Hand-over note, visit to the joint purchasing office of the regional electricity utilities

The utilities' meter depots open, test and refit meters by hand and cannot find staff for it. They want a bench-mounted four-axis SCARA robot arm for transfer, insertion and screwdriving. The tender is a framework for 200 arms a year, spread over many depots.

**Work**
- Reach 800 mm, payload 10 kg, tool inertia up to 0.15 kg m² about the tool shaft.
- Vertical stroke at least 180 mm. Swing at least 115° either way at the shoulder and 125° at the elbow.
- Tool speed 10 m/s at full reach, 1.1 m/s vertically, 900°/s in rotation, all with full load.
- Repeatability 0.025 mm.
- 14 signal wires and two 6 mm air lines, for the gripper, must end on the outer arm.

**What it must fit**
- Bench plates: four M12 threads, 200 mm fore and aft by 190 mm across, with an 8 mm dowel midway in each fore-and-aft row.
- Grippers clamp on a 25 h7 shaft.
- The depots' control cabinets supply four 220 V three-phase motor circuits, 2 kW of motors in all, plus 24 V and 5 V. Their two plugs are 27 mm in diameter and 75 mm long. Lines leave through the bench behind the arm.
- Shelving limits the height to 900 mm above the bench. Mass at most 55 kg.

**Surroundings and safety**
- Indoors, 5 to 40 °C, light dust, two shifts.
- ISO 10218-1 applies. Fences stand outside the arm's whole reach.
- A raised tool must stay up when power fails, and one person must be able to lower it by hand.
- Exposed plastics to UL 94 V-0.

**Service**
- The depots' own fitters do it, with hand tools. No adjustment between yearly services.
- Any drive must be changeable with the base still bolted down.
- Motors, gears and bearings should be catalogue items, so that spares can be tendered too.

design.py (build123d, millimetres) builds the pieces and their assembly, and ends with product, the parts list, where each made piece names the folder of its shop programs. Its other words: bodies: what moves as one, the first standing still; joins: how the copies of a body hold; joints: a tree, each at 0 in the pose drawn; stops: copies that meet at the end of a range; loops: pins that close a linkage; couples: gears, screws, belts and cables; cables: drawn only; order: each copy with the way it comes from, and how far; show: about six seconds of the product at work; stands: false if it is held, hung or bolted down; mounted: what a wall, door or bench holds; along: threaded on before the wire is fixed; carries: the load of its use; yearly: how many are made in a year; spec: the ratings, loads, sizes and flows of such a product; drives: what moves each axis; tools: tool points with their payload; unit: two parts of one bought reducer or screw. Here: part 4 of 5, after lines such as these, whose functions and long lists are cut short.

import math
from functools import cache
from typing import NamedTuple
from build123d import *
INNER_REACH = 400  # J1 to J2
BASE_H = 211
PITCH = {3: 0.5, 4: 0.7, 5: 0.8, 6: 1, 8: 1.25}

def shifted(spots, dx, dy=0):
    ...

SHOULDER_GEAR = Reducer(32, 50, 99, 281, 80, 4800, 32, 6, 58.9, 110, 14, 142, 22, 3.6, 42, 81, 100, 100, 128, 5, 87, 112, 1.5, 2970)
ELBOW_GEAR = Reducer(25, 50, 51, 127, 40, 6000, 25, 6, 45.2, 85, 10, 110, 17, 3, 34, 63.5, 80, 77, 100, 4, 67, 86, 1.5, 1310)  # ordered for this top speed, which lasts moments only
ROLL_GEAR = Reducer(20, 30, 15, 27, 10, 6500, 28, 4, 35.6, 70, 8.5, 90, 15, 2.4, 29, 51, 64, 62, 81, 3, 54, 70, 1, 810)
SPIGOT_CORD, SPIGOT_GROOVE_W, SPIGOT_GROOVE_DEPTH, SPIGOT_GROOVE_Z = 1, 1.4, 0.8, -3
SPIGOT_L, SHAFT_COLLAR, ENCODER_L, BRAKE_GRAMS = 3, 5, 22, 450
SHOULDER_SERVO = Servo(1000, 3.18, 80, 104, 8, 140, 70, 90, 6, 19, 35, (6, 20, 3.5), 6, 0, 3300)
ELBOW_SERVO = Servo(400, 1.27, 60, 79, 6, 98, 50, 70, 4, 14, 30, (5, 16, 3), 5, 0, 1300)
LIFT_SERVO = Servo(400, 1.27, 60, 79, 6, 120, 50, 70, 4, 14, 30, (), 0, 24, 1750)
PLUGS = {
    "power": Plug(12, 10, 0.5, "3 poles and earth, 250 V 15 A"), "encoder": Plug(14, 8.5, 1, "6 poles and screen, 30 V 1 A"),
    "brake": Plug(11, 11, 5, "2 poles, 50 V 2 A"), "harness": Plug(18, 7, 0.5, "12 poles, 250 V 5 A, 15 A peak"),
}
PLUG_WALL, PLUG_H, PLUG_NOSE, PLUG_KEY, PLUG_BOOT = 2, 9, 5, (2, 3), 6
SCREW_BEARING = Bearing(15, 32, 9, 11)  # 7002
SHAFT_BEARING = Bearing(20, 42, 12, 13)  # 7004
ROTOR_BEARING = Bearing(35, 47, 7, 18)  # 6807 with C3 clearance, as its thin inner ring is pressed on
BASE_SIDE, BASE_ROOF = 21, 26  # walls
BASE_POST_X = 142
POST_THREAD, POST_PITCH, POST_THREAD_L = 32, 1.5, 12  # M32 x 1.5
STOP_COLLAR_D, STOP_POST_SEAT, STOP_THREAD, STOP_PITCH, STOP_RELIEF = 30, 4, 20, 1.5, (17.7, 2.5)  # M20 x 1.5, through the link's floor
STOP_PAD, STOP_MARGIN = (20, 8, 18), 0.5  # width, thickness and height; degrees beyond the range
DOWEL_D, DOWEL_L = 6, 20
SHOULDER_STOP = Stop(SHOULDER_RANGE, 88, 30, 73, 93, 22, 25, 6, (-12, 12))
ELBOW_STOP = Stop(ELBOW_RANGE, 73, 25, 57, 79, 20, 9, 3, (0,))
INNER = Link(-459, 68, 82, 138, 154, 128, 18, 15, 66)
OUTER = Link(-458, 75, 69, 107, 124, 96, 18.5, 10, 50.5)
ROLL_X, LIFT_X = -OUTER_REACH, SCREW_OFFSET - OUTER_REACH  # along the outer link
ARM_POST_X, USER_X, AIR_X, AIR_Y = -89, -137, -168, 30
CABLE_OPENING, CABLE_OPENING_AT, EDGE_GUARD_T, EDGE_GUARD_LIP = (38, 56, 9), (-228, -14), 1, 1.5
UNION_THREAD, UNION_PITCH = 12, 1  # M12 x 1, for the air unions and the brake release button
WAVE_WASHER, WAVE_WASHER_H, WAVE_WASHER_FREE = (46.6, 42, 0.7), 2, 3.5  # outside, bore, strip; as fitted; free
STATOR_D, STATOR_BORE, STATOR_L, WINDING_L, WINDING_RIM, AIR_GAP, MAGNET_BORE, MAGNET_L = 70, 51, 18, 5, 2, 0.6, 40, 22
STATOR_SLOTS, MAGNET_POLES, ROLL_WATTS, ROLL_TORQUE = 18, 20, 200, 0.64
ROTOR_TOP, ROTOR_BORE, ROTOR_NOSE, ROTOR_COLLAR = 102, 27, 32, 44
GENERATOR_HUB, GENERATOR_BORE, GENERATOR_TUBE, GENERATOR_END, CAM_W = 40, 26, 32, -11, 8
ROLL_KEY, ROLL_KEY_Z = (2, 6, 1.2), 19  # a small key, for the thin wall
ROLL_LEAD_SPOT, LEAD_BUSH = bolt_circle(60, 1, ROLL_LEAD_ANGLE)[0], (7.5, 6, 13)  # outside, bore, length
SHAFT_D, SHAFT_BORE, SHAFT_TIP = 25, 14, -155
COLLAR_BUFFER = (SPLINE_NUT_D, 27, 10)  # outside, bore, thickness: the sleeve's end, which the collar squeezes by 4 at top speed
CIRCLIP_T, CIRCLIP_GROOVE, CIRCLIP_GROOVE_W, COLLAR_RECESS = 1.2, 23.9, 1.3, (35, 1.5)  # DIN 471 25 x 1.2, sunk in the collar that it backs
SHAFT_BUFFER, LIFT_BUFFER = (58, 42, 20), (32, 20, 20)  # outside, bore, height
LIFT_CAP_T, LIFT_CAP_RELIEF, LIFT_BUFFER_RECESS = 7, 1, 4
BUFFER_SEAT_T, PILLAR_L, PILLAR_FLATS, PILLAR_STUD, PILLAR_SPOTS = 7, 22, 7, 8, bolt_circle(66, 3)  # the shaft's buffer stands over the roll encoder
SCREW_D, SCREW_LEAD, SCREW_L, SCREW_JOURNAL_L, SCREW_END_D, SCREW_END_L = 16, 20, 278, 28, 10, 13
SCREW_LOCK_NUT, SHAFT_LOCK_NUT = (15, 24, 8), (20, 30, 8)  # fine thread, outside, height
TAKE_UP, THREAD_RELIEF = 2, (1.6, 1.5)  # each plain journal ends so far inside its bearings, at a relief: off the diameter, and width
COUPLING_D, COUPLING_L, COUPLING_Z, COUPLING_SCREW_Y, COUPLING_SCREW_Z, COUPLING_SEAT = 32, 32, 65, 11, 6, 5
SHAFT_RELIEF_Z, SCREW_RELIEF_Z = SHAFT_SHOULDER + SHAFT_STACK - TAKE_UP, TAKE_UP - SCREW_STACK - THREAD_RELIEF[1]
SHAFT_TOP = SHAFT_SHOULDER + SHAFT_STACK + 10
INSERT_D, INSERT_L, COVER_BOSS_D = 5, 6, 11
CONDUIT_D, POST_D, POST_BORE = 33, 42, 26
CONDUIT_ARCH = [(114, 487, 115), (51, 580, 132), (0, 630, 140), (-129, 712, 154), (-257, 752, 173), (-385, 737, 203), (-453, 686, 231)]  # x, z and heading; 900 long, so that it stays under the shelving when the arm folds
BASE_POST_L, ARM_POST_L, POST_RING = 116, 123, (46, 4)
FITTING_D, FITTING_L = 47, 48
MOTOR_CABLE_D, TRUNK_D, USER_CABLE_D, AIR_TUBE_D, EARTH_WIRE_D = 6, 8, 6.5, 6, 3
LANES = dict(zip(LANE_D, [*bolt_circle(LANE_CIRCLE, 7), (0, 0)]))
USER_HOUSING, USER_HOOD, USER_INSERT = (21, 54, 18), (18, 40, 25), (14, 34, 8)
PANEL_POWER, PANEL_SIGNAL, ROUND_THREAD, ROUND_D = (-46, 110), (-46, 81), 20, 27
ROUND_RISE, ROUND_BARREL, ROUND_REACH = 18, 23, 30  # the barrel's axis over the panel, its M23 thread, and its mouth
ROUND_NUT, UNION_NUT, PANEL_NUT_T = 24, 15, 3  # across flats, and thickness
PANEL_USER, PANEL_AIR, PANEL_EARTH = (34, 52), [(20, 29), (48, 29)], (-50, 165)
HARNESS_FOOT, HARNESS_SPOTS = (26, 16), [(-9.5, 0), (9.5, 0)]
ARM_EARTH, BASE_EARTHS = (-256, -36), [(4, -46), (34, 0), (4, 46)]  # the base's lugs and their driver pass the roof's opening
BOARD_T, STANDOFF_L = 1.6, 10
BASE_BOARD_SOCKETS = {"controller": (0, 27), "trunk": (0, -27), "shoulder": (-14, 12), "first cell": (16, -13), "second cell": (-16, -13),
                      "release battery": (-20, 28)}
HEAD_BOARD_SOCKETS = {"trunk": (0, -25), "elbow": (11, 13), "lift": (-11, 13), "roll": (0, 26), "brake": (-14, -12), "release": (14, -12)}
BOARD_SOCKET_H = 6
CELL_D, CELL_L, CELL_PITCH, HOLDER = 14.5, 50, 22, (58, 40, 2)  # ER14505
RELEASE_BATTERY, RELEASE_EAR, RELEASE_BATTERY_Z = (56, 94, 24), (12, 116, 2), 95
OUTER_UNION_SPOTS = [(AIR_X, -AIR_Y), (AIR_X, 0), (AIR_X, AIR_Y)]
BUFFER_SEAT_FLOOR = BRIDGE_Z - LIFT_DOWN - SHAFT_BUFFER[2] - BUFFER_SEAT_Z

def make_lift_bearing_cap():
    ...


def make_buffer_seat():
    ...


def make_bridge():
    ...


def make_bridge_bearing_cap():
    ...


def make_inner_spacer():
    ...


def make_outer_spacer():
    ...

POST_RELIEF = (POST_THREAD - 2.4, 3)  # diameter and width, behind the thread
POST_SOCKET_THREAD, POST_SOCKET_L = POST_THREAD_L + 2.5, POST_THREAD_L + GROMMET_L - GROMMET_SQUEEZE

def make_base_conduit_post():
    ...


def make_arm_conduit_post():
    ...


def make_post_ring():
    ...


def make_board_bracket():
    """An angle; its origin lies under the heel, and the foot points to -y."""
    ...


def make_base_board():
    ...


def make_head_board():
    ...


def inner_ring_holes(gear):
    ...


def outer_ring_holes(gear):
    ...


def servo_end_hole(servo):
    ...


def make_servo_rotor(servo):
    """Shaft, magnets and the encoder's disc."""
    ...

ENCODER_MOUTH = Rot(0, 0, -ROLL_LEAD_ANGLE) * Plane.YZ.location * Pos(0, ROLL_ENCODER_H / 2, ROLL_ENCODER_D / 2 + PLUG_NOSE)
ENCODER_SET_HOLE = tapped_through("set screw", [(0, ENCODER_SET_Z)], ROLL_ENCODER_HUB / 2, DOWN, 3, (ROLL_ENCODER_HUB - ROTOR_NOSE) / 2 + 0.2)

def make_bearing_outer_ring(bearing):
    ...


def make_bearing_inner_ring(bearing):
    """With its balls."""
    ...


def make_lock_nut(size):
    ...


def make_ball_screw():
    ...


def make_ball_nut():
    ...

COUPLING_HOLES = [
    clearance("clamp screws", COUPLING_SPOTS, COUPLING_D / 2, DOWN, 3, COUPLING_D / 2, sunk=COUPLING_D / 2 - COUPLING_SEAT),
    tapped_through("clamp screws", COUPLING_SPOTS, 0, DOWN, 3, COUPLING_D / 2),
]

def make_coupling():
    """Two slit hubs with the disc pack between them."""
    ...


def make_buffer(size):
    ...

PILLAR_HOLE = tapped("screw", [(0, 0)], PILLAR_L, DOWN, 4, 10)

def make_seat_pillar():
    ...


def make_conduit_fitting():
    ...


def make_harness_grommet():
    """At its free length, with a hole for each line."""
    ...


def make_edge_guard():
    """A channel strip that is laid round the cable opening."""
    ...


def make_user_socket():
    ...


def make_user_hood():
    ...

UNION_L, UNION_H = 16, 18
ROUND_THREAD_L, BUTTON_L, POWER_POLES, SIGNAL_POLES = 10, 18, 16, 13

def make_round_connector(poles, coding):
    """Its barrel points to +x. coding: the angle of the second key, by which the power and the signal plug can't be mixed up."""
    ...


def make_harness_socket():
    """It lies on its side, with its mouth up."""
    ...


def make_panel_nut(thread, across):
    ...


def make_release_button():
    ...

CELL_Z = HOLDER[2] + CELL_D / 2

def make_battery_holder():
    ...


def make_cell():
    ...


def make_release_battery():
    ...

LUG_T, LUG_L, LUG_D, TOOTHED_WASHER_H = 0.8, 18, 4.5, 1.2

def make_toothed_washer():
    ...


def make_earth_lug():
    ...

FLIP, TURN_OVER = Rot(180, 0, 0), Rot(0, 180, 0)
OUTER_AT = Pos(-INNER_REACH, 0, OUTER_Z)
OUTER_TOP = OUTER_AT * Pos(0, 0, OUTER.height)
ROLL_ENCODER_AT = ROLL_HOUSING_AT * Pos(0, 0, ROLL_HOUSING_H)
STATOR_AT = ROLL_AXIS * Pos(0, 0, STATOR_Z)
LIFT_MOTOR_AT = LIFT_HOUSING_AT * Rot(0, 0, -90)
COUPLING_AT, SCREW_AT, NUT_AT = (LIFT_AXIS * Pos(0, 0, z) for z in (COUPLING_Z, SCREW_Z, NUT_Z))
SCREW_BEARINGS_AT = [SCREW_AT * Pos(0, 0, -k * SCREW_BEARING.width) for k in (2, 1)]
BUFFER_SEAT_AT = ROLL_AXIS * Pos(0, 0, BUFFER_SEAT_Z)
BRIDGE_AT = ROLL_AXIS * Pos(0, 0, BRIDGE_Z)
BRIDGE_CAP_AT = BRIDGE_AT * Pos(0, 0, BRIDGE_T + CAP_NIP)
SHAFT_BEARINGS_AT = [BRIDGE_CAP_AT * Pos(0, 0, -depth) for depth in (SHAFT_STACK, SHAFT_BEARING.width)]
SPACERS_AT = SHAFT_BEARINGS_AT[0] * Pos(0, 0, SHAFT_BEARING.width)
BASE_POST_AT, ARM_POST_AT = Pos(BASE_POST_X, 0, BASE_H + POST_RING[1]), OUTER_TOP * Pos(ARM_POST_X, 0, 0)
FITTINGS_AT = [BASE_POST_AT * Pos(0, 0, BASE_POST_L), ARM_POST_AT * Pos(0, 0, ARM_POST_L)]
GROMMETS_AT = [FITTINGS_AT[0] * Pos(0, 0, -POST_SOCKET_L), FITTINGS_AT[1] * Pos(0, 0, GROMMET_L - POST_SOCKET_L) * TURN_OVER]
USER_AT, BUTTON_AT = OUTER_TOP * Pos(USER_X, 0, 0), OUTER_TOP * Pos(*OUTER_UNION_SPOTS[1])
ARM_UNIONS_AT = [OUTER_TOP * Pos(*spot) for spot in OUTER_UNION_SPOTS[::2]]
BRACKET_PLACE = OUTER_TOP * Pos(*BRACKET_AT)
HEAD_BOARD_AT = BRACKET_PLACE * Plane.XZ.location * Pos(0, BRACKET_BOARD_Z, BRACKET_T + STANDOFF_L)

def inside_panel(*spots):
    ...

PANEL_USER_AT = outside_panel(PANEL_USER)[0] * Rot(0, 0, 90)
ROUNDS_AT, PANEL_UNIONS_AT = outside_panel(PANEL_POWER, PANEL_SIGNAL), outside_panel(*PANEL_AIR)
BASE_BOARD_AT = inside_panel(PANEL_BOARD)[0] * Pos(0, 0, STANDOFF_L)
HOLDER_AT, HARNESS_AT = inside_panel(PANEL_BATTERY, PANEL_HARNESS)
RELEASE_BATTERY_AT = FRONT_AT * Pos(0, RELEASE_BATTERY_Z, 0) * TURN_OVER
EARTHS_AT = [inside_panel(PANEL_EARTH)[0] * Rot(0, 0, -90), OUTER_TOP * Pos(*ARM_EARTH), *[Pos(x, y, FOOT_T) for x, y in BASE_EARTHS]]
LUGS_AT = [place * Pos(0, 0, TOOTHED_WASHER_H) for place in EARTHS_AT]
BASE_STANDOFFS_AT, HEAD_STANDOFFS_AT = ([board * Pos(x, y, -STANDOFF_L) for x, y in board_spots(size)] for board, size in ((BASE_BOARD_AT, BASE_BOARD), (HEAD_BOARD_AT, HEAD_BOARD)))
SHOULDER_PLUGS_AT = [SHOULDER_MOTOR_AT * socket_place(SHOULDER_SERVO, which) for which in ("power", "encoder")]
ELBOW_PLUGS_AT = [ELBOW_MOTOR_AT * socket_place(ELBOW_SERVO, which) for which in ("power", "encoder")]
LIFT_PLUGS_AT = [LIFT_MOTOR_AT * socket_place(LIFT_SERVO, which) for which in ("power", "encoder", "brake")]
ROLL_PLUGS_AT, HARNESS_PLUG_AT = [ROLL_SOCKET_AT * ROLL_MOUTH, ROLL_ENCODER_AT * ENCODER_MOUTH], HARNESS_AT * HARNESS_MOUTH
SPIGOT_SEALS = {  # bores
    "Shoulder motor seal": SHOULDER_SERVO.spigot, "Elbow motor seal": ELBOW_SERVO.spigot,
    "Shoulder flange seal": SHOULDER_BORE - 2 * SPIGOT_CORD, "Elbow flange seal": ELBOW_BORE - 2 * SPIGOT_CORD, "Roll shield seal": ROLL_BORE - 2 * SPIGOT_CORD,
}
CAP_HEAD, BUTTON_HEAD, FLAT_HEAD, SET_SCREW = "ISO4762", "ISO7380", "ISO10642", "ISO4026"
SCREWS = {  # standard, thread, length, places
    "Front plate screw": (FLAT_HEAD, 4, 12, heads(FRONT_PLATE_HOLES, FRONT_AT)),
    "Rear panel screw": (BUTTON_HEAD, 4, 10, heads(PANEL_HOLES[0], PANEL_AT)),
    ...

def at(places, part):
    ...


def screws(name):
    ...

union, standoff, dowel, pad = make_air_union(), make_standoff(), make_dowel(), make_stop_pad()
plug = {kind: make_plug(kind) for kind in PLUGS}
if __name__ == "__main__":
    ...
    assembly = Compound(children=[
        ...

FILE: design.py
        LIFT_MOTOR_AT * make_servo_rotor(LIFT_SERVO),  # Lift rotor-1
        LIFT_PLUGS_AT[0] * plug["power"],  # Lift plug-1
        LIFT_PLUGS_AT[1] * plug["encoder"],  # Lift encoder plug-1
        LIFT_PLUGS_AT[2] * plug["brake"],  # Lift brake plug-1
        COUPLING_AT * make_coupling(),  # Coupling-1
        *at(SCREW_BEARINGS_AT, make_bearing_outer_ring(SCREW_BEARING)),  # Screw bearing outer ring
        *at(SCREW_BEARINGS_AT, make_bearing_inner_ring(SCREW_BEARING)),  # Screw bearing inner ring
        SCREW_BEARINGS_AT[0] * FLIP * make_lock_nut(SCREW_LOCK_NUT),  # Screw lock nut-1
        SCREW_AT * make_lift_bearing_cap(),  # Lift bearing cap-1
        SCREW_AT * Pos(0, 0, LIFT_CAP_T - LIFT_BUFFER_RECESS) * make_buffer(LIFT_BUFFER),  # Lift buffer-1
        *at([ROLL_ENCODER_AT * Pos(*spot) for spot in PILLAR_SPOTS], make_seat_pillar()),  # Seat pillar
        BUFFER_SEAT_AT * make_buffer_seat(),  # Buffer seat-1
        BUFFER_SEAT_AT * Pos(0, 0, BUFFER_SEAT_FLOOR) * make_buffer(SHAFT_BUFFER),  # Shaft buffer-1
        SCREW_AT * make_ball_screw(),  # Ball screw-1
        NUT_AT * make_ball_nut(),  # Ball nut-1
        BRIDGE_AT * make_bridge(),  # Bridge-1
        BRIDGE_CAP_AT * make_bridge_bearing_cap(),  # Bridge bearing cap-1
        *at(SHAFT_BEARINGS_AT, make_bearing_outer_ring(SHAFT_BEARING)),  # Shaft bearing outer ring
        *at(SHAFT_BEARINGS_AT, make_bearing_inner_ring(SHAFT_BEARING)),  # Shaft bearing inner ring
        SPACERS_AT * make_inner_spacer(),  # Inner spacer-1
        SPACERS_AT * make_outer_spacer(),  # Outer spacer-1
        BRIDGE_CAP_AT * make_lock_nut(SHAFT_LOCK_NUT),  # Shaft lock nut-1

        Pos(BASE_POST_X, 0, BASE_H) * make_post_ring(),  # Post ring-1
        BASE_POST_AT * make_base_conduit_post(),  # Base conduit post-1
        ARM_POST_AT * make_arm_conduit_post(),  # Arm conduit post-1
        *at(FITTINGS_AT, make_conduit_fitting()),  # Conduit fitting
        *at(GROMMETS_AT, make_harness_grommet()),  # Harness grommet
        OUTER_TOP * Pos(*CABLE_OPENING_AT) * make_edge_guard(),  # Edge guard-1
        USER_AT * make_user_socket(),  # Arm user socket-1
        USER_AT * Pos(0, 0, USER_HOUSING[2]) * make_user_hood(),  # User hood-1
        *at(ARM_UNIONS_AT, union),  # Arm air union
        BUTTON_AT * make_release_button(),  # Brake release button-1
        BRACKET_PLACE * make_board_bracket(),  # Board bracket-1
        *at(HEAD_STANDOFFS_AT, standoff),  # Head standoff
        HEAD_BOARD_AT * make_head_board(),  # Head board-1
        *at(EARTHS_AT, make_toothed_washer()),  # Earth washer
        *at(LUGS_AT, make_earth_lug()),  # Earth lug
        PANEL_USER_AT * make_user_socket(),  # Panel user socket-1
        ROUNDS_AT[0] * make_round_connector(POWER_POLES, 90),  # Power connector-1
        ROUNDS_AT[1] * make_round_connector(SIGNAL_POLES, 150),  # Signal connector-1
        *at(inside_panel(PANEL_POWER, PANEL_SIGNAL), make_panel_nut(ROUND_THREAD, ROUND_NUT)),  # Connector nut
        *at(PANEL_UNIONS_AT, union),  # Panel air union
        *at(inside_panel(*PANEL_AIR), make_panel_nut(UNION_THREAD, UNION_NUT)),  # Union nut
        *at(BASE_STANDOFFS_AT, standoff),  # Base standoff
        BASE_BOARD_AT * make_base_board(),  # Base board-1
        HARNESS_AT * make_harness_socket(),  # Harness socket-1
        HARNESS_PLUG_AT * plug["harness"],  # Harness plug-1
        HOLDER_AT * make_battery_holder(),  # Battery holder-1
        RELEASE_BATTERY_AT * make_release_battery(),  # Release battery-1
        *at([HOLDER_AT * Location((0, side * CELL_PITCH / 2, CELL_Z), (0, 90, 0)) for side in (-1, 1)], make_cell()),  # Cell

        *screws("Front plate screw"),  # Front plate screw
        *screws("Rear panel screw"),  # Rear panel screw
        *screws("Shoulder seat screw"),  # Shoulder seat screw
        *screws("Shoulder flange screw"),  # Shoulder flange screw
        *screws("Shoulder motor screw"),  # Shoulder motor screw
        *screws("Shoulder end screw"),  # Shoulder end screw
        *screws("Shoulder spline screw"),  # Shoulder spline screw
        *screws("Shoulder output screw"),  # Shoulder output screw
        *screws("Shoulder block screw"),  # Shoulder block screw
        *screws("Inner plate screw"),  # Inner plate screw
        *screws("Elbow output screw"),  # Elbow output screw
        *screws("Elbow block screw"),  # Elbow block screw
        *screws("Elbow spline screw"),  # Elbow spline screw
        *screws("Elbow flange screw"),  # Elbow flange screw
        *screws("Elbow motor screw"),  # Elbow motor screw
        *screws("Elbow end screw"),  # Elbow end screw
        *screws("Outer plate screw"),  # Outer plate screw
        *screws("Roll spline screw"),  # Roll spline screw
        *screws("Roll motor screw"),  # Roll motor screw
        *screws("Roll housing screw"),  # Roll housing screw
        *screws("Roll encoder screw"),  # Roll encoder screw
        *screws("Roll socket screw"),  # Roll socket screw
        *screws("Encoder set screw"),  # Encoder set screw
        *screws("Roll output screw"),  # Roll output screw
        *screws("Spline nut screw"),  # Spline nut screw
        *screws("Collar screw"),  # Collar screw
        *screws("Lift motor screw"),  # Lift motor screw
        *screws("Lift housing screw"),  # Lift housing screw
        *screws("Lift cap screw"),  # Lift cap screw
        *screws("Buffer seat screw"),  # Buffer seat screw
        *screws("Coupling screw"),  # Coupling screw
        *screws("Ball nut screw"),  # Ball nut screw
        *screws("Bridge cap screw"),  # Bridge cap screw
        *screws("Tall cover screw"),  # Tall cover screw
        *screws("Elbow cap screw"),  # Elbow cap screw
        *screws("Motor cover screw"),  # Motor cover screw
        *screws("Arm socket screw"),  # Arm socket screw
        *screws("Panel socket screw"),  # Panel socket screw
        *screws("Holder screw"),  # Holder screw
        *screws("Release battery screw"),  # Release battery screw
        *screws("Harness socket screw"),  # Harness socket screw
        *screws("Panel earth screw"),  # Panel earth screw
        *screws("Earth screw"),  # Earth screw
        *screws("Bracket screw"),  # Bracket screw
        *screws("Base standoff screw"),  # Base standoff screw
        *screws("Base board screw"),  # Base board screw
        *screws("Head standoff screw"),  # Head standoff screw
        *screws("Head board screw"),  # Head board screw
    ])

# ------------------------------------------------------------------ pieces
EXTRUDED, ALUMINIUM, SHEET, STEEL, FREE_CUTTING = "aluminium 6063-T6", "aluminium 6061-T6", "aluminium 5052-H32", "steel C45", "free-cutting steel 11SMnPb30"
STAINLESS, PLASTIC = "stainless steel 303", "PC-ABS V0"
WHITE, MOULDED, BLACK = "#f0efed paint", "#f0efed plastic", "#2b2b2d paint"


def thread(male, d, pitch, low, high, spot=(0, 0)):
    return {"male": male, "d": d, "pitch": pitch, "from": [*spot, low], "to": [*spot, high]}


def threads(holes, on=Plane.XY):
    ends = (holes.z, holes.z + holes.way * holes.thread_depth)
    return [{"male": False, "d": holes.thread, "pitch": PITCH[holes.thread], **{word: list(on.from_local_coords((*spot, z))) for word, z in zip(("from", "to"), ends)}}
            for spot in holes.spots]


def post_threads(length):
    return [thread(True, POST_THREAD, POST_PITCH, -POST_RELIEF[1], -POST_THREAD_L), thread(False, POST_THREAD, POST_PITCH, length, length - POST_SOCKET_THREAD)]


def stop_thread(link):
    return [thread(True, STOP_THREAD, STOP_PITCH, STOP_RELIEF[1], link.floor - STOP_POST_SEAT)]


MADE = {  # material, finish
    "Base housing": (EXTRUDED, WHITE), "Front plate": (SHEET, WHITE), "Rear panel": ("steel DC01", WHITE),
    "Inner link": (EXTRUDED, WHITE), "Inner end plate": (SHEET, WHITE), "Outer link": (EXTRUDED, WHITE), "Outer end plate": (SHEET, WHITE),
    "Tall cover": (PLASTIC, MOULDED), "Elbow cap": (PLASTIC, MOULDED), "Lift motor cover": (PLASTIC, MOULDED),
    "Shoulder reducer seat": (ALUMINIUM, WHITE), "Shoulder motor flange": (ALUMINIUM, "aluminium"), "Shoulder pilot ring": (ALUMINIUM, "aluminium"),
    "Shoulder end washer": (FREE_CUTTING, "blackened steel"), "Shoulder stop block": (STEEL, "zinc steel"), "Shoulder stop post": (STEEL, "brass"),
    "Elbow motor flange": (ALUMINIUM, "aluminium"), "Elbow pilot ring": (ALUMINIUM, "aluminium"), "Elbow end washer": (FREE_CUTTING, "blackened steel"),
    "Elbow stop block": (STEEL, "zinc steel"), "Elbow stop post": (STEEL, "brass"),
    "Roll end shield": (ALUMINIUM, "aluminium"), "Roll motor housing": (ALUMINIUM, "aluminium"), "Roll rotor shaft": (STEEL, "steel"),
    "Roll output flange": (STAINLESS, "stainless steel"), "Stop collar": (STAINLESS, "stainless steel"),
    "Lift housing": (ALUMINIUM, "aluminium"), "Lift bearing cap": (ALUMINIUM, "aluminium"), "Bridge": (ALUMINIUM, "aluminium"), "Bridge bearing cap": (ALUMINIUM, "aluminium"),
    "Inner spacer": (STEEL, "steel"), "Outer spacer": (STEEL, "steel"),
    "Post ring": (ALUMINIUM, WHITE), "Base conduit post": (ALUMINIUM, BLACK), "Arm conduit post": (ALUMINIUM, BLACK),
    "Board bracket": ("galvanised steel DX51D", "zinc steel"), "Base board": ("FR4", "green plastic"), "Head board": ("FR4", "green plastic"),
    "Buffer seat": (ALUMINIUM, "aluminium"),
}
FINE_THREADS = {
    "Base housing": [thread(False, POST_THREAD, POST_PITCH, BASE_H, BASE_H - BASE_ROOF, (BASE_POST_X, 0))],
    "Inner link": [thread(False, STOP_THREAD, STOP_PITCH, STOP_POST_SEAT, INNER.floor, (-SHOULDER_STOP.post_r, 0))],
    "Shoulder stop post": stop_thread(INNER),
    "Elbow stop post": stop_thread(OUTER),
    "Outer link": [thread(False, STOP_THREAD, STOP_PITCH, STOP_POST_SEAT, OUTER.floor, (-ELBOW_STOP.post_r, 0)),
                   thread(False, POST_THREAD, POST_PITCH, OUTER.height, OUTER.height - OUTER.roof, (ARM_POST_X, 0)),
                   *[thread(False, UNION_THREAD, UNION_PITCH, OUTER.height, OUTER.height - OUTER.roof, spot) for spot in OUTER_UNION_SPOTS]],
    "Base conduit post": post_threads(BASE_POST_L),
    "Arm conduit post": post_threads(ARM_POST_L),
}


def bought(name, finish, material, grams, listed=None, **more):
    return {"bought": name, "finish": finish, "material": material, "grams": round(grams, 1), **({"threads": listed} if listed else {}), **more}


def reducer_pieces(joint, gear, finish):
    kind = f", made to order with a hollow hub of bore {GENERATOR_BORE}" * (gear is ROLL_GEAR)
    name = (f"strain wave reducer, hat type with sealed crossed roller bearing and Oldham coupling{kind}, size {gear.size}, {gear.ratio}:1, {gear.rated} N m, "
            f"{gear.top_rpm} rpm in {gear.grease} g of grease")
    return {
        f"{joint} circular spline": bought(name, finish, "steel", 0.16 * gear.grams),
        f"{joint} bearing inner ring": bought(name, finish, "steel", 0.25 * gear.grams, threads(inner_ring_holes(gear))),
        f"{joint} bearing outer ring": bought(name, finish, "steel", 0.35 * gear.grams, gear is ROLL_GEAR and threads(outer_ring_holes(gear))),
        f"{joint} flexspline": bought(name, finish, "steel", 0.1 * gear.grams),
        **{f"{joint} {part}": bought(name, "steel", "steel", share * gear.grams) for part, share in (("wave generator", 0.08), ("Oldham ring", 0.01), ("generator hub", 0.05))},
        f"{joint} spline seal": {"bought": f"ORING {gear.spline_seal}x{gear.cord}"},
        f"{joint} rim seal": {"bought": f"ORING {gear.rim_seal}x{gear.cord}"},
    }


def plug_piece(kind):
    return bought(f"{kind} plug, keyed and latching, {PLUGS[kind].rating}", "black plastic", "PBT", 6)


def servo_pieces(joint, servo):
    name = f"AC servo motor 220 V {servo.watts} W {servo.torque} N m, 17-bit absolute encoder, shaft seal" + ", 24 V holding brake" * bool(servo.brake_l)
    grams = servo.grams - (BRAKE_GRAMS if servo.brake_l else 0)
    pieces = {
        f"{joint} stator": bought(name, "black paint", "aluminium", 0.7 * grams),
        f"{joint} encoder": bought(name, "black plastic", "PBT", 0.06 * grams),
        f"{joint} rotor": bought(name, "steel", "steel", 0.24 * grams, servo.key and threads(servo_end_hole(servo))),
        f"{joint} plug": plug_piece("power"),
        f"{joint} encoder plug": plug_piece("encoder"),
    }
    if servo.brake_l:
        pieces[f"{joint} brake"] = bought(name, "blackened steel", "steel", BRAKE_GRAMS)
        pieces[f"{joint} brake plug"] = plug_piece("brake")
    if servo.key:
        pieces[f"{joint} key"] = key_piece(servo.key)
    return pieces


def key_piece(key):
    return {"bought": f"parallel key DIN 6885 A {key[0]} x {key[0]} x {key[1]}", "finish": "steel", "material": "steel C45"}


def bearing_pieces(where, kind, bearing, grams):
    name = f"{kind}, {bearing.bore} x {bearing.outside} x {bearing.width}"
    return {f"{where} bearing {side} ring": bought(name, "steel", "bearing steel 100Cr6", grams / 2) for side in ("outer", "inner")}


def lock_nut_piece(size, grams):
    return bought(f"precision lock nut M{size[0]} x 1", "blackened steel", "steel", grams, [thread(False, size[0], 1, 0, size[2])])


ROLL_MOTOR = f"frameless servo motor {STATOR_D} x {STATOR_L}, 220 V {ROLL_WATTS} W {ROLL_TORQUE} N m"
ROLL_ENCODER = f"hollow shaft absolute encoder, bore {ROTOR_NOSE}, 17 bit multiturn, 5 V"
BALL_SCREW, BALL_SPLINE = f"ball screw {SCREW_D} x {SCREW_LEAD}, ground, C5, with flanged nut", f"ball spline {SHAFT_D}, hollow shaft, with flanged nut"
USER_CONNECTOR = "rectangular connector, 16 poles, 24 V 1 A"
UNION = bought("bulkhead push-in union for 6 mm tube, M12 x 1", "brass", "brass", 18, [thread(True, UNION_THREAD, UNION_PITCH, 0, 2 - UNION_L)])
DOWEL = bought(f"hardened dowel pin {DOWEL_D} m6 x {DOWEL_L}, steel, ISO 8734", "steel", "hardened steel, 60 HRC", 4.4)
BUFFER, CELLULAR_BUFFER = "urethane buffer ring {} x {} x {}, 85 Shore A", "cellular urethane buffer ring {} x {} x {}, 0.65 g/cm3"
PAD = bought("urethane buffer pad {} x {} x {}, 90 Shore A".format(*STOP_PAD), "#b4b6b8 rubber", "TPU", 3.5)
STANDOFF = bought(f"hexagon standoff M3 x {STANDOFF_L}", "brass", "brass", 1.5, [thread(False, 3, PITCH[3], 0, STANDOFF_L)])
PIECES = {
    **{name: {"folder": name.lower().replace(" ", "_"), "material": material, "finish": finish, **({"threads": FINE_THREADS[name]} if name in FINE_THREADS else {})}
       for name, (material, finish) in MADE.items()},
    **reducer_pieces("Shoulder", SHOULDER_GEAR, BLACK), **reducer_pieces("Elbow", ELBOW_GEAR, BLACK), **reducer_pieces("Roll", ROLL_GEAR, "steel"),
    **servo_pieces("Shoulder", SHOULDER_SERVO), **servo_pieces("Elbow", ELBOW_SERVO), **servo_pieces("Lift", LIFT_SERVO),
    **bearing_pieces("Rotor", "ball bearing 6807-2Z/C3", ROTOR_BEARING, 28),
    **bearing_pieces("Screw", "sealed angular contact ball bearing 7002 AC-2RZ, one of a back-to-back pair", SCREW_BEARING, 30),
    **bearing_pieces("Shaft", "sealed angular contact ball bearing 7004 AC-2RZ, one of a back-to-back pair", SHAFT_BEARING, 68),
    **{name: {"bought": f"ORING {bore}x{SPIGOT_CORD}"} for name, bore in SPIGOT_SEALS.items()},
    "Rotor wave washer": bought("wave spring washer {} x {} x {}".format(*WAVE_WASHER) + f", {WAVE_WASHER_FREE} free, 65 N at {WAVE_WASHER_H}", "steel", "spring steel", 1.8, flexible=True),
    "Seat dowel": DOWEL, "Shoulder dowel": DOWEL, "Elbow dowel": DOWEL, "Shoulder stop pad": PAD, "Elbow stop pad": PAD,
    "Roll lamination stack": bought(ROLL_MOTOR, "steel", "steel", 190),
    "Roll stator": bought(ROLL_MOTOR, "copper", "copper", 120),
    "Lead grommet": bought("rubber sleeve grommet {} x {} x {}".format(*LEAD_BUSH), "black rubber", "rubber NBR", 0.3),
    "Roll rotor": bought(ROLL_MOTOR, "nickel", "steel", 110),
    "Roll encoder": bought(ROLL_ENCODER, "black plastic", "PBT", 45),
    "Roll encoder hub": bought(ROLL_ENCODER, "aluminium", "aluminium", 25, threads(ENCODER_SET_HOLE, Plane.YZ)),
    "Roll key": key_piece(ROLL_KEY),
    "Roll socket": bought(f"power socket with flange, keyed, {PLUGS['power'].rating}", "black plastic", "PBT", 4),
    "Harness socket": bought(f"harness socket with foot, keyed, {PLUGS['harness'].rating}", "black plastic", "PBT", 7),
    "Roll plug": plug_piece("power"), "Roll encoder plug": plug_piece("encoder"), "Harness plug": plug_piece("harness"),
    "Collar circlip": bought(f"shaft circlip DIN 471 {SHAFT_D} x {CIRCLIP_T}", "blackened steel", "spring steel", 1.9, flexible=True),
    "Spline shaft": bought(BALL_SPLINE, "steel", "bearing steel 100Cr6", 1290, [thread(True, SHAFT_LOCK_NUT[0], 1, SHAFT_RELIEF_Z + THREAD_RELIEF[1], SHAFT_TOP)]),
    "Spline nut": bought(BALL_SPLINE, "steel", "bearing steel 100Cr6", 480),
    "Shaft lock nut": lock_nut_piece(SHAFT_LOCK_NUT, 22),
    "Ball screw": bought(BALL_SCREW, "steel", "bearing steel 100Cr6", 470, [thread(True, SCREW_LOCK_NUT[0], 1, SCREW_RELIEF_Z, -SCREW_JOURNAL_L)]),
    "Ball nut": bought(BALL_SCREW, "steel", "bearing steel 100Cr6", 280),
    "Screw lock nut": lock_nut_piece(SCREW_LOCK_NUT, 16),
    "Coupling": bought(f"clamping disc coupling {COUPLING_D} x {COUPLING_L}, bores {LIFT_SERVO.shaft} and {SCREW_END_D}, 4 N m", "aluminium", "aluminium", 60, threads(COUPLING_HOLES[1], Plane.YZ)),
    "Lift buffer": bought(CELLULAR_BUFFER.format(*LIFT_BUFFER), "black rubber", "polyurethane foam", 6),
    "Shaft buffer": bought(CELLULAR_BUFFER.format(*SHAFT_BUFFER), "black rubber", "polyurethane foam", 16),
    "Seat pillar": bought(f"hexagon standoff M4 x {PILLAR_L}, male and female, steel", "zinc steel", "steel", 7, [thread(True, 4, PITCH[4], 0, -PILLAR_STUD), *threads(PILLAR_HOLE)]),
    "Collar buffer": bought(BUFFER.format(*COLLAR_BUFFER), "#b4b6b8 rubber", "TPU", 10),
    "Conduit fitting": bought("conduit fitting M32 x 1.5, swivelling", "#2b2b2d plastic", "PA6", 45, [thread(True, POST_THREAD, POST_PITCH, 0, -POST_THREAD_L)]),
    "Harness grommet": bought(f"slit multi-hole sealing insert for M32, {len(LANES)} lines", "black rubber", "rubber NBR", 7),
    "Edge guard": bought(f"edge protection channel for a wall of {OUTER.roof}, cut to length", "black rubber", "TPE", 3, flexible=True),
    "Arm user socket": bought(USER_CONNECTOR + ", with hood", "#2b2b2d plastic", "PBT", 25),
    "User hood": bought(USER_CONNECTOR + ", with hood", "#2b2b2d plastic", "PBT", 22),
    "Panel user socket": bought(USER_CONNECTOR, "#2b2b2d plastic", "PBT", 25),
    "Arm air union": UNION, "Panel air union": UNION, "Head standoff": STANDOFF, "Base standoff": STANDOFF,
    "Union nut": bought("panel nut M12 x 1", "brass", "brass", 2, [thread(False, UNION_THREAD, UNION_PITCH, 0, PANEL_NUT_T)]),
    **{f"{kind} connector": bought(f"angled round panel connector M{ROUND_BARREL}, with a stud M20 x 1.5, metal shell, {poles}", "#dcdcda paint", "aluminium", 55, [thread(True, ROUND_THREAD, 1.5, 0, -ROUND_THREAD_L)])
       for kind, poles in (("Power", f"{POWER_POLES} poles and earth, coding A, 250 V 10 A, 20 A peak"), ("Signal", f"{SIGNAL_POLES} poles and screen, coding B, 60 V 2 A"))},
    "Connector nut": bought("panel nut M20 x 1.5", "nickel", "brass", 6, [thread(False, ROUND_THREAD, 1.5, 0, PANEL_NUT_T)]),
    "Brake release button": bought("push button M12 x 1, 24 V 2 A", "steel", "stainless steel 304", 9, [thread(True, UNION_THREAD, UNION_PITCH, 0, -UNION_THREAD)]),
    "Battery holder": bought("battery holder for two ER14505 cells", "black plastic", "PP", 12),
    "Cell": bought("lithium thionyl chloride primary cell ER14505, 3.6 V", "purple plastic", "steel", 18),
    "Release battery": bought("rechargeable NiMH battery 24 V 0.75 Ah, 20 AAA cells in a case with ears, with a 1 A fuse", "black plastic", "PBT", 300),
    "Earth lug": bought("ring terminal M4, 1.5 mm2", "tin", "copper", 1),
    "Earth washer": bought("serrated lock washer DIN 6798 A 4.3", "zinc steel", "spring steel", 0.2),
    "Cover insert": {"bought": f"INSERT M4x{INSERT_L}"},
    **{name: {"bought": f"{standard} M{m}x{length}", **({} if standard == CAP_HEAD else {"finish": "zinc steel"})} for name, (standard, m, length, _) in SCREWS.items()},
}
COUNT = {
    **{name: len(entry[3]) for name, entry in SCREWS.items()},
    **{f"{where} bearing {side} ring": 2 for where in ("Rotor", "Screw", "Shaft") for side in ("outer", "inner")},
    **dict.fromkeys(["Inner end plate", "Outer end plate", "Shoulder stop pad", "Elbow stop pad", "Arm air union", "Panel air union", "Union nut",
                     "Connector nut", "Cell", "Seat dowel", "Shoulder dowel", "Harness grommet"], 2),
    **dict.fromkeys(["Cover insert", "Head standoff", "Base standoff"], 4),
    **dict.fromkeys(["Earth lug", "Earth washer"], len(EARTHS_AT)),
    "Seat pillar": len(PILLAR_SPOTS),
}


def copies(names):
    """The copies that a list such as "Bridge, Earth lug-2" names: all of a piece, or the one with that number."""
    return [copy for name in names.split(", ") for copy in ([name] if name[-1].isdigit() else [f"{name}-{k + 1}" for k in range(COUNT.get(name, 1))])]


BODIES = {
    "base": copies("Base housing"),
    "shoulder rotor": copies("Shoulder rotor, Shoulder key, Shoulder generator hub, Shoulder Oldham ring, Shoulder wave generator, Shoulder end washer, Shoulder end screw"),
    "inner arm": copies(
        "Inner link, Inner end plate, Inner plate screw, Shoulder bearing outer ring, Shoulder flexspline, Shoulder rim seal, Shoulder pilot ring, Shoulder output screw, "
        "Shoulder stop post, Elbow bearing outer ring, Elbow flexspline, Elbow rim seal, Elbow pilot ring, Elbow output screw, "
        "Elbow stop block, Elbow stop pad, Elbow dowel, Elbow block screw"),
    "outer arm": copies(
        "Outer link, Outer end plate, Outer plate screw, Elbow circular spline, Elbow bearing inner ring, Elbow spline seal, Elbow spline screw, Elbow stop post, "
        "Elbow motor flange, Elbow flange seal, Elbow motor seal, Elbow flange screw, Elbow stator, Elbow encoder, Elbow motor screw, Elbow plug, Elbow encoder plug, Elbow cap, Elbow cap screw, "
        "Roll circular spline, Roll bearing inner ring, Roll spline seal, Roll spline screw, Roll end shield, Roll shield seal, Roll motor housing, Roll stator, Roll lamination stack, Lead grommet, "
        "Rotor bearing outer ring, Rotor wave washer, Roll housing screw, Roll motor screw, Roll encoder, Roll encoder screw, "
        "Roll socket, Roll socket screw, Roll plug, Roll encoder plug, Lift encoder plug, Lift brake plug, Seat pillar, Buffer seat, Buffer seat screw, Shaft buffer, "
        "Lift housing, Lift housing screw, Lift stator, Lift brake, Lift encoder, Lift motor screw, Lift plug, Screw bearing outer ring, Lift bearing cap, Lift cap screw, Lift buffer, "
        "Lift motor cover, Motor cover screw, Tall cover, Cover insert, Tall cover screw, Arm conduit post, Conduit fitting-2, Arm user socket, User hood, Arm socket screw, "
        "Arm air union, Brake release button, Board bracket, Bracket screw, Head standoff, Head standoff screw, Head board, Head board screw, "
        "Earth washer-2, Earth lug-2, Earth screw-1, Harness grommet-2, Edge guard"),
    "elbow rotor": copies("Elbow rotor, Elbow key, Elbow generator hub, Elbow Oldham ring, Elbow wave generator, Elbow end washer, Elbow end screw"),
    "roll rotor": copies("Roll rotor shaft, Roll rotor, Rotor bearing inner ring, Roll key, Roll generator hub, Roll Oldham ring, Roll wave generator, Roll encoder hub, Encoder set screw"),
    "roll output": copies("Roll output flange, Roll bearing outer ring, Roll flexspline, Roll rim seal, Roll output screw, Spline nut, Spline nut screw, Collar buffer"),
    "shaft": copies("Spline shaft, Stop collar, Collar circlip, Collar screw, Shaft bearing inner ring, Inner spacer, Shaft lock nut"),
    "carriage": copies("Bridge, Bridge bearing cap, Bridge cap screw, Shaft bearing outer ring, Outer spacer, Ball nut, Ball nut screw"),
    "lift screw": copies("Ball screw, Screw bearing inner ring, Screw lock nut, Coupling, Coupling screw, Lift rotor"),
}

JOINS = [
    ["Roll lamination stack-1", "Roll motor housing-1", "glue"], ["Roll rotor-1", "Roll rotor shaft-1", "glue"], ["Lead grommet-1", "Roll motor housing-1", "press"],
    ["Lift buffer-1", "Lift bearing cap-1", "glue"], ["Shaft buffer-1", "Buffer seat-1", "glue"], ["Collar buffer-1", "Spline nut-1", "glue"],
    *[[pad, f"{joint} stop block-1", "glue"] for joint in ("Shoulder", "Elbow") for pad in copies(f"{joint} stop pad")],
    ["Stop collar-1", "Spline shaft-1", "clamp"], ["Coupling-1", "Lift rotor-1", "clamp"], ["Coupling-1", "Ball screw-1", "clamp"],
    *[[pressed, "Roll rotor shaft-1", "press"] for pressed in copies("Rotor bearing inner ring, Roll generator hub")],
    ["Shoulder pilot ring-1", "Inner link-1", "glue"], ["Elbow pilot ring-1", "Inner link-1", "glue"],  # so that they stay off the diaphragms
    *[[dowel, f"{piece}-1", "press"] for name, piece in (("Seat", "Base housing"), ("Shoulder", "Shoulder reducer seat"), ("Elbow", "Inner link")) for dowel in copies(f"{name} dowel")],
    *[[insert, "Tall cover-1", "press"] for insert in copies("Cover insert")],  # they are knurled and set hot
    *[[cell, "Battery holder-1", "snap"] for cell in copies("Cell")],
    *[[f"{joint} plug-1", f"{joint} {part}-1", "press"] for joint, part in (("Shoulder", "stator"), ("Elbow", "stator"), ("Lift", "stator"), ("Roll", "socket"), ("Harness", "socket"))],
    *[[f"{part} plug-1", f"{part}-1", "press"] for part in ("Shoulder encoder", "Elbow encoder", "Lift encoder", "Roll encoder", "Lift brake")],
]

# ------------------------------------------------------------------ order of assembly
ABOVE, UNDER, FRONT, REAR, NEAR, FAR = [0, 0, 1], [0, 0, -1], [-1, 0, 0], [1, 0, 0], [0, -1, 0], [0, 1, 0]


def put(names, way=None, travel=40):
    return {"put": [names] if names.startswith("@") else copies(names), **({"from": way, "travel": travel} if way else {})}


def group(name, *steps):
    return {"group": name, "steps": list(steps)}


def under_link(names, side):
    return {**put(names), "path": [[0, 0, 32], [0, side * 40, 0]]}


def reducer(joint):
    return f"{joint} circular spline, {joint} bearing inner ring, {joint} bearing outer ring, {joint} flexspline"


def bearing(where, k):
    return f"{where} bearing outer ring-{k}, {where} bearing inner ring-{k}"


def motor_group(joint, ahead, behind, keyway):
    """A servo motor with its flange and wave generator; ahead is the way that its shaft points."""
    return group(
        f"{joint.lower()} drive", put(f"{joint} stator, {joint} encoder, {joint} rotor"), put(f"{joint} key", keyway), put(f"{joint} motor seal", ahead, 50),
        put(f"{joint} motor flange", ahead, 60), put(f"{joint} motor screw", behind, 150), put(f"{joint} flange seal", ahead, 50),
        put(f"{joint} generator hub, {joint} Oldham ring, {joint} wave generator", ahead, 60), put(f"{joint} end washer", ahead), put(f"{joint} end screw", ahead))


ORDER = [
    put("Base housing"), put("Seat dowel", ABOVE),
    *[put(", ".join(f"{name}-{first + k}" for k in range(len(BASE_EARTHS))), ABOVE, BASE_H) for name, first in (("Earth washer", 3), ("Earth lug", 3), ("Earth screw", 2))],
    group("inner arm",
          put("Inner link"), put("Shoulder pilot ring", UNDER), put("Elbow pilot ring", ABOVE), put("Elbow dowel", ABOVE),
          group("shoulder reducer", put(reducer("Shoulder")), put("Shoulder spline seal", UNDER), put("Shoulder rim seal", ABOVE)),
          put("@shoulder reducer", UNDER), put("Shoulder output screw", UNDER, 60), put("Shoulder stop post", UNDER, 50),
          group("elbow reducer", put(reducer("Elbow")), put("Elbow spline seal", ABOVE), put("Elbow rim seal", UNDER)),
          put("@elbow reducer", ABOVE), put("Elbow output screw", ABOVE, 50), put("Elbow stop block", ABOVE), put("Elbow block screw", ABOVE, 50), put("Elbow stop pad", ABOVE),
          group("shoulder seat",
                put("Shoulder reducer seat"), put("Shoulder dowel", ABOVE), put("Shoulder stop block", ABOVE), put("Shoulder block screw", ABOVE, 50), put("Shoulder stop pad", ABOVE)),
          put("@shoulder seat", UNDER, 60), put("Shoulder spline screw", UNDER, 50),
          motor_group("Shoulder", ABOVE, UNDER, REAR), put("@shoulder drive", UNDER, 60), put("Shoulder flange screw", UNDER, 170)),
    put("@inner arm", ABOVE, 200), under_link("Shoulder seat screw-1, Shoulder seat screw-3", -1), under_link("Shoulder seat screw-2, Shoulder seat screw-4", 1),
    group("outer arm",
          put(reducer("Roll")), put("Roll spline seal", ABOVE), put("Roll rim seal", UNDER), put("Outer link", ABOVE), put("Roll spline screw", ABOVE, 90),
          put("Elbow stop post", UNDER, 50),
          group("roll motor",
                put("Roll rotor shaft"), put("Roll rotor", UNDER, 80),  # the rotor is balanced here
                put(bearing("Rotor", 1), UNDER, 60), put(bearing("Rotor", 2), ABOVE, 50), put("Rotor wave washer", ABOVE),
                group("roll stator", put("Roll motor housing"), put("Lead grommet", ABOVE), put("Roll stator, Roll lamination stack", UNDER, 50)),
                put("@roll stator", ABOVE, 90),
                group("end shield", put("Roll end shield"), put("Roll shield seal", UNDER)),
                put("Roll key", REAR), put("@end shield", UNDER, 60), put("Roll housing screw", ABOVE, 90),
                put("Roll generator hub, Roll Oldham ring, Roll wave generator", UNDER),  # the press bears on the rotor's upper end
                put("Roll encoder, Roll encoder hub", ABOVE), put("Roll encoder screw", ABOVE), put("Encoder set screw", REAR),
                put("Roll socket", ABOVE), put("Roll socket screw", ABOVE),
                put("Seat pillar", ABOVE), put("Buffer seat", ABOVE), put("Buffer seat screw", ABOVE), put("Shaft buffer", ABOVE)),
          put("@roll motor", ABOVE, 100), put("Roll motor screw", ABOVE, 100),
          put("Roll output flange", UNDER), put("Roll output screw", UNDER),
          group("lift drive",
                put("Lift stator, Lift brake, Lift encoder, Lift rotor"), put("Coupling", ABOVE), put("Coupling screw-1", REAR),
                group("screw unit",
                      put("Lift housing"), put(bearing("Screw", 1), ABOVE), put(bearing("Screw", 2), ABOVE), put("Lift bearing cap", ABOVE), put("Lift cap screw", ABOVE),
                      put("Lift buffer", ABOVE),
                      group("bridge",
                            put("Bridge"), put(bearing("Shaft", 1), ABOVE, 60), put("Inner spacer, Outer spacer", ABOVE, 60), put(bearing("Shaft", 2), ABOVE),
                            put("Bridge bearing cap", ABOVE), put("Bridge cap screw", ABOVE), put("Ball screw, Ball nut", ABOVE, 300), put("Ball nut screw", ABOVE)),
                      put("@bridge", ABOVE, 80), put("Screw lock nut", UNDER, 80)),
                put("@screw unit", ABOVE, 70), put("Lift motor screw", UNDER, 150), put("Coupling screw-2", REAR, 60)),
          put("@lift drive", ABOVE, 180), put("Lift housing screw", ABOVE, 90),
          put("Spline shaft, Spline nut", UNDER, 430), put("Spline nut screw", UNDER, 150), put("Shaft lock nut", ABOVE),
          put("Collar buffer", UNDER, 90), put("Stop collar", UNDER, 70), put("Collar circlip", UNDER, 50), put("Collar screw", NEAR)),
    put("@outer arm", ABOVE), put("Elbow spline screw", ABOVE, 90),
    motor_group("Elbow", UNDER, ABOVE, NEAR), put("@elbow drive", ABOVE, 100), put("Elbow flange screw", ABOVE, 130),
    put("Post ring", ABOVE), put("Base conduit post", ABOVE), put("Arm conduit post", ABOVE), put("Edge guard", ABOVE),
    put("Harness grommet", ABOVE), put("Conduit fitting-1, Conduit fitting-2", ABOVE),  # the harness is drawn in here
    put("Arm user socket, User hood", ABOVE), put("Arm socket screw", ABOVE, 60), put("Arm air union, Brake release button", ABOVE),
    put("Earth washer-2", ABOVE), put("Earth lug-2", ABOVE), put("Earth screw-1", ABOVE), put("Board bracket", ABOVE), put("Bracket screw", ABOVE, 120),
    put("Head standoff", NEAR), put("Head standoff screw", FAR), put("Head board", NEAR), put("Head board screw", NEAR),
    put("Shoulder plug, Shoulder encoder plug", REAR, 140), put("Elbow plug, Elbow encoder plug", NEAR, 15),
    {**put("Lift plug"), "path": [[0, -PLUG_NOSE - 0.2, 0], [0, 0, -80]]}, put("Lift encoder plug", NEAR), put("Lift brake plug", FAR),
    {**put("Roll plug"), "path": [[0, 0, PLUG_NOSE + 0.2], [0, 50, 0]]}, put("Roll encoder plug", list(Plane(ENCODER_MOUTH).z_dir)),
    group("rear panel",
          put("Rear panel"), put("Power connector, Signal connector, Panel air union, Panel user socket", REAR), put("Connector nut, Union nut", FRONT), put("Panel socket screw", REAR),
          put("Earth washer-1", FRONT), put("Earth lug-1", FRONT), put("Panel earth screw", FRONT), put("Base standoff", FRONT), put("Base standoff screw", REAR), put("Base board", FRONT),
          put("Base board screw", FRONT), put("Battery holder", FRONT), put("Holder screw", FRONT), put("Cell", FRONT),
          put("Harness socket", FRONT), put("Harness socket screw", FRONT), {**put("Harness plug"), "path": [[0, 0, PLUG_NOSE + 1], [-40, 0, 0]]}),
    put("@rear panel", REAR), put("Rear panel screw", REAR),
    group("front plate", put("Front plate"), put("Release battery", REAR), put("Release battery screw", REAR)),
    put("@front plate", FRONT), put("Front plate screw", FRONT),
    put("Inner end plate-1, Outer end plate-1", FRONT), put("Inner end plate-2, Outer end plate-2", REAR),
    *[put(", ".join(f"{link} plate screw-{first + k}" for link in ("Inner", "Outer") for k in range(5)), way, 20) for first, way in ((1, FRONT), (6, REAR))],
    put("Elbow cap", ABOVE, 80), put("Elbow cap screw", ABOVE, 80), put("Lift motor cover", UNDER, 90), put("Motor cover screw", UNDER, 90),
    group("cover", put("Tall cover"), put("Cover insert", UNDER)), put("@cover", ABOVE, 350), put("Tall cover screw", UNDER, 90),
]

# ------------------------------------------------------------------ cables
BASE, ARM = "base", "outer arm"
MOTOR_CABLE, TRUNK, USER_CABLE, AIR_TUBE = (MOTOR_CABLE_D, "orange rubber"), (TRUNK_D, "dark grey rubber"), (USER_CABLE_D, "grey rubber"), (AIR_TUBE_D, "blue plastic")
MOTOR_CORES = (4, "black rubber")  # four twisted cores, without jacket
ENCODER_LEAD, TWIN_LEAD, EARTH_WIRE, CELL_WIRES = (4, "green rubber"), (3, "black rubber"), (EARTH_WIRE_D, "yellow rubber"), [(1.3, "red rubber"), (1.3, "black rubber")]


def station(body, point, way):
    return [body, [round(v, 2) for v in point], [round(v, 3) for v in Vector(way).normalized()]]


def port(body, place, spot, way):
    """A point and a direction that are given on a placed piece."""
    frame = Plane(place)
    return station(body, frame.from_local_coords(spot), frame.from_local_coords(Vector(way)) - frame.origin)


def in_base(*points):
    return [station(BASE, point, way) for point, way in points]


def in_arm(*points):
    return [port(ARM, OUTER_AT, point, way) for point, way in points]


def to_plug(body, place, kind="power"):
    return port(body, place, (PLUGS[kind].body[0] / 2 + PLUG_BOOT, 0, PLUG_H / 2), FRONT)


def at_harness(motor, z):
    """The lines of the arm's three motors lie side by side in the harness socket and its plug."""
    return port(BASE, HARNESS_PLUG_AT, ({"roll": 7, "elbow": 0, "lift": -7}[motor], 0, z), ABOVE)


def at_base_board(name, way, aside=0):
    return port(BASE, BASE_BOARD_AT, (*shifted([BASE_BOARD_SOCKETS[name]], aside)[0], BOARD_T + BOARD_SOCKET_H), way)


def at_head_board(name, way):
    return port(ARM, HEAD_BOARD_AT, (*HEAD_BOARD_SOCKETS[name], BOARD_T + BOARD_SOCKET_H), way)


def from_round(place, x=0, y=0):
    return port(BASE, place, (x, y, -ROUND_THREAD_L), UNDER)


def at_lug(body, place, way):
    return port(body, place, (LUG_L, 0, LUG_D / 2), way)


def conduit(lane, through_posts=True):
    """Up the base post, over the arch and down the arm post; the lane lies so far outward and sideways."""
    (outward, y), (base_top, arm_top) = LANES[lane], (place.position + (0, 0, FITTING_L) for place in FITTINGS_AT)
    bodies = [BASE, BASE, *4 * ["inner arm"], ARM]  # only its ends are fast: the arch stands free and swings with the arm
    line = [(BASE, base_top.X, base_top.Z, 94), *[(body, *point) for body, point in zip(bodies, CONDUIT_ARCH)], (ARM, arm_top.X, arm_top.Z, 267)]
    if through_posts:
        rising = [(BASE, base_top.X, z, 90) for z in (BASE_H - POST_THREAD_L, base_top.Z - FITTING_L)]
        falling = [(ARM, arm_top.X, z, 270) for z in (arm_top.Z - FITTING_L, ARM_POST_AT.position.Z - POST_THREAD_L)]
        line = rising + line + falling
    turns = [(math.cos(math.radians(heading)), math.sin(math.radians(heading))) for *_, heading in line]
    return [station(body, (x + outward * s, y, z - outward * c), (c, 0, s)) for (body, x, z, _), (c, s) in zip(line, turns)]


def cable(kind, *through):
    return {"d": kind[0], "finish": kind[1], "through": list(through)}


POWER_IN, SIGNAL_IN = ROUNDS_AT
# Rails, all but those of the cells and the release battery from the controller in its own cabinet:
#   4 x 220 V three-phase from its servo amplifiers, each with an earth core to the motor's frame and a screen:
#     J1 (1000 W), 6 A rated and 15 A peak: power connector -> orange cable -> plug
#     J2, J3 (400 W) and J4 (200 W), 3 A rated and 9 A peak at most: power connector -> harness socket and plug -> orange cables -> plugs
#   5 V, 0.8 A: signal connector -> base board -> J1 encoder, and trunk -> head board -> J2, J3 and J4 encoders; each has an RS-485 pair to its amplifier
#   3.6 V, 0.3 mA: two cells -> a resistor and a diode each on the base board -> the encoders' turn counters
#   24 V, 0.35 A: the controller's brake output, or the release button -> diodes on the head board -> J3 brake
#     The button is fed by the signal connector or, without mains, by the release battery -> a diode each on the base board -> trunk;
#     a step-up charger on the base board keeps the battery full, and the battery has its own fuse
#   Earth: power connector -> the base's floor, and from there one wire to the rear panel and one to the outer link;
#     each wire's end has its own lug and screw, on bare metal and a serrated washer
#   Screens: a motor cable's ends with its earth core; those of trunk and encoder leads have a pin in each socket, and each board joins them to its standoffs.
#     The connectors' metal shells carry the screens of the controller's cables on to the bare panel.
#   The controller has the fuses of its own rails and the motors' overload trips.
#   The stop button is on the controller: the drives brake at peak torque, and after 0.5 s it cuts the amplifiers and the brake output on two channels (stop category 1).
#     Whenever the amplifiers are off, and without mains, its relays close the motors' windings over braking resistors, which also slow a released lift.
# The lines to the rear panel are 150 longer than drawn, so that it can be laid back to change the cells
CABLES = [
    cable((CONDUIT_D, "#2b2b2d plastic"), *conduit("trunk", through_posts=False)),
    cable(MOTOR_CABLE, from_round(POWER_IN, -4, 4), *in_base(((80, -24, 134), (-1, 0.4, 0))), to_plug(BASE, SHOULDER_PLUGS_AT[0])),
    *[cable(MOTOR_CORES, from_round(POWER_IN, *pins), *in_base(*way), at_harness(motor, -HARNESS_FOOT[1])) for motor, pins, way in (
        ("roll", (6, 2), [((122, -34, 99), (0, 0.3, -1))]),
        ("elbow", (4, -4), [((131, -36, 93), (0, 0.4, -1))]),
        ("lift", (-2, -5), [((139, -38, 91), (0, 0.7, -1))]))],
    cable(MOTOR_CABLE, at_harness("elbow", PLUG_H), *conduit("elbow"),
          *in_arm(((-64, -15, 37), (1, -0.65, 0)), ((-13, -37.5, 37), REAR), ((8, -37.5, 58), ABOVE)), to_plug(ARM, ELBOW_PLUGS_AT[0])),
    cable(MOTOR_CABLE, at_harness("lift", PLUG_H), *conduit("lift"),
          *in_arm(((-120, -16, 25), (-1, -0.3, 0)), ((-200, -35, 28), FRONT), ((-283, -37.5, 44), FRONT), ((-308, -37.5, 20), UNDER)), to_plug(ARM, LIFT_PLUGS_AT[0])),
    cable(MOTOR_CABLE, at_harness("roll", PLUG_H), *in_base(((128, -6, 164), (-0.1, 0.4, 1))), *conduit("roll"),
          *in_arm(((-116, -7, 23), (-1, -0.25, 0)), ((-205, -28, 38), (-1, 0, 0.2)), ((-232, -28, 68), ABOVE), ((-262, -37, 96), FRONT), ((-305, -35, 91), FRONT), ((-331, -22, 91.5), (-1, 1, 0))),
          to_plug(ARM, ROLL_PLUGS_AT[0])),
    cable(MOTOR_CORES, port(ARM, ROLL_ENCODER_AT, (*ROLL_LEAD_SPOT, 0), UNDER), port(ARM, STATOR_AT, (*ROLL_LEAD_SPOT, STATOR_L + WINDING_L), UNDER)),
    cable(EARTH_WIRE, from_round(POWER_IN, -7, -2), *in_base(((112, -55, 62), UNDER), ((70, -50, 21), FRONT)), at_lug(BASE, LUGS_AT[2], FRONT)),
    cable(EARTH_WIRE, at_lug(BASE, LUGS_AT[3], REAR), *in_base(((100, -45, 60), (0, -0.3, 1)), ((104, -58, 110), (0.3, 0, 1)), ((142, -56, 127), REAR)), at_lug(BASE, LUGS_AT[0], FRONT)),
    cable(EARTH_WIRE, at_lug(BASE, LUGS_AT[4], REAR), *in_base(((66, 56, 55), ABOVE), ((100, 50, 150), (1, -0.6, 0.6))), *conduit("earth"),
          *in_arm(((-115, 10, 28), FRONT), ((-195, -20, 46), (-1, -0.5, 0.2)), ((-221, -36, 60), (-0.5, 0, 1))), at_lug(ARM, LUGS_AT[1], FRONT)),
    cable(TRUNK, from_round(SIGNAL_IN), *in_base(((100, -8, 114), (0, 1, 0.9))), at_base_board("controller", UNDER)),
    cable(ENCODER_LEAD, at_base_board("shoulder", ABOVE), *in_base(((75, 18, 120), (-1, -0.4, -0.4))), to_plug(BASE, SHOULDER_PLUGS_AT[1], "encoder")),
    cable(TRUNK, at_base_board("trunk", ABOVE), *in_base(((110, 20, 128), (0, -0.3, 1))), *conduit("trunk"),
          *in_arm(((-120, 0, 27), FRONT), ((-196, -12, 30), FRONT), ((-230, -13, 64), ABOVE)), at_head_board("trunk", UNDER)),
    cable(ENCODER_LEAD, at_head_board("elbow", ABOVE), *in_arm(((-218, -20, 105), UNDER), ((-217, -16, 68), UNDER), ((-195, -14, 48), REAR), ((-110, -22, 47), (1, -0.2, 0)),
                                                                ((-23, -37.5, 50), REAR), ((-8, -37.5, 65), ABOVE)), to_plug(ARM, ELBOW_PLUGS_AT[1], "encoder")),
    cable(ENCODER_LEAD, at_head_board("lift", ABOVE), *in_arm(((-241, -18, 108), UNDER), ((-240, -22, 58), UNDER), ((-265, -37.5, 33), FRONT), ((-292, -37.5, 12), UNDER)),
          to_plug(ARM, LIFT_PLUGS_AT[1], "encoder")),
    cable(ENCODER_LEAD, at_head_board("roll", ABOVE), *in_arm(((-245, -28, 128), (-0.4, -0.3, -1)), ((-305, -40, 101), (-1, 0, -0.2)), ((-346, -14.5, 88), (-1, 1, 0))),
          to_plug(ARM, ROLL_PLUGS_AT[1], "encoder")),
    cable(TWIN_LEAD, at_head_board("brake", ABOVE), *in_arm(((-243, 2, 98), UNDER), ((-241, 4, 58), UNDER), ((-272, 37.5, 34), FRONT), ((-300, 37.5, 8), UNDER)),
          to_plug(ARM, LIFT_PLUGS_AT[2], "brake")),
    cable(TWIN_LEAD, at_head_board("release", ABOVE), *in_arm(((-217, 3, 98), UNDER), ((-216, 4, 58), UNDER), ((-190, 4, 36), REAR)), port(ARM, BUTTON_AT, (0, 0, -BUTTON_L), ABOVE)),
    cable(USER_CABLE, port(BASE, PANEL_USER_AT, (0, 0, -USER_INSERT[2]), UNDER), *in_base(((96, 32, 118), ABOVE)), *conduit("user"),
          *in_arm(((-117.3, 0, 37.3), FRONT), ((USER_X, 0, 57), ABOVE)), port(ARM, USER_AT, (0, 0, -USER_INSERT[2]), ABOVE)),
    *[cable(AIR_TUBE, port(BASE, start, (0, 0, -UNION_L), UNDER), *in_base(((82, y, 105), ABOVE)), *conduit(lane),
            *in_arm(((-132, side * 20, 28), (-1, side * 0.35, 0))), port(ARM, end, (0, 0, -UNION_L), ABOVE))
      for start, end, lane, y, side in zip(PANEL_UNIONS_AT, ARM_UNIONS_AT, ("near air", "far air"), (10, 45), (-1, 1))],
    cable(TWIN_LEAD, port(BASE, RELEASE_BATTERY_AT, (18, RELEASE_BATTERY[1] / 2, RELEASE_BATTERY[2] / 2), FAR),
          *in_base(((-52, 46, 164), (0.7, 1, 0)), ((0, 57, 166), REAR), ((84, 57, 168), REAR)), at_base_board("release battery", UNDER)),
    *[cable(wire, port(BASE, HOLDER_AT, (pole * (CELL_L + 3) / 2, side * CELL_PITCH / 2, CELL_Z + 4), ABOVE),
            *in_base(((126 + 3 * side, -5 - 12 * pole, 72), (0, 0.7, 1))), at_base_board(name, UNDER, -pole * 1.25))
      for name, side in (("first cell", 1), ("second cell", -1)) for wire, pole in zip(CELL_WIRES, (1, -1))],
]

# ------------------------------------------------------------------ axes
PAYLOAD, GEAR_EFFICIENCY, SCREW_EFFICIENCY, PEAK, TOP_RPM = 10, 0.7, 0.88, 3, 6000
LIFT_FORCE = LIFT_SERVO.torque * 2000 * math.pi / SCREW_LEAD * SCREW_EFFICIENCY
SHAFT_X, SCREW_X = -INNER_REACH + ROLL_X, -INNER_REACH + LIFT_X


def hinge(name, on, moves, x, z, reach=None):
    return {"name": name, "type": "hinge", "on": on, "moves": moves, "at": [x, 0, z], "axis": ABOVE, **({"range": [-reach, reach]} if reach else {})}


def geared(joint, torque, gear, speed):
    """What the motor gives, as far as the reducer bears it."""
    rated = min(torque * gear.ratio * GEAR_EFFICIENCY, gear.rated)
    speed = min(speed, 6 * min(TOP_RPM, gear.top_rpm) // gear.ratio)
    return {"joint": joint.lower(), "by": [f"{joint} stator-1", f"{joint} rotor-1"], "rated": int(rated), "peak": int(min(PEAK * rated, gear.peak)), "speed": speed, "brake": False}


def strain_wave(joint, ratio):
    return {"follows": f"{joint.lower()} rotor", "drive": joint.lower(), "ratio": ratio, "between": [f"{joint} wave generator-1", f"{joint} flexspline-1"], "unit": True}


product = {
    "name": "Four-axis SCARA robot, 800 mm, 10 kg",
    "yearly": 200,
    "pieces": PIECES,
    "bodies": BODIES,
    "joins": JOINS,
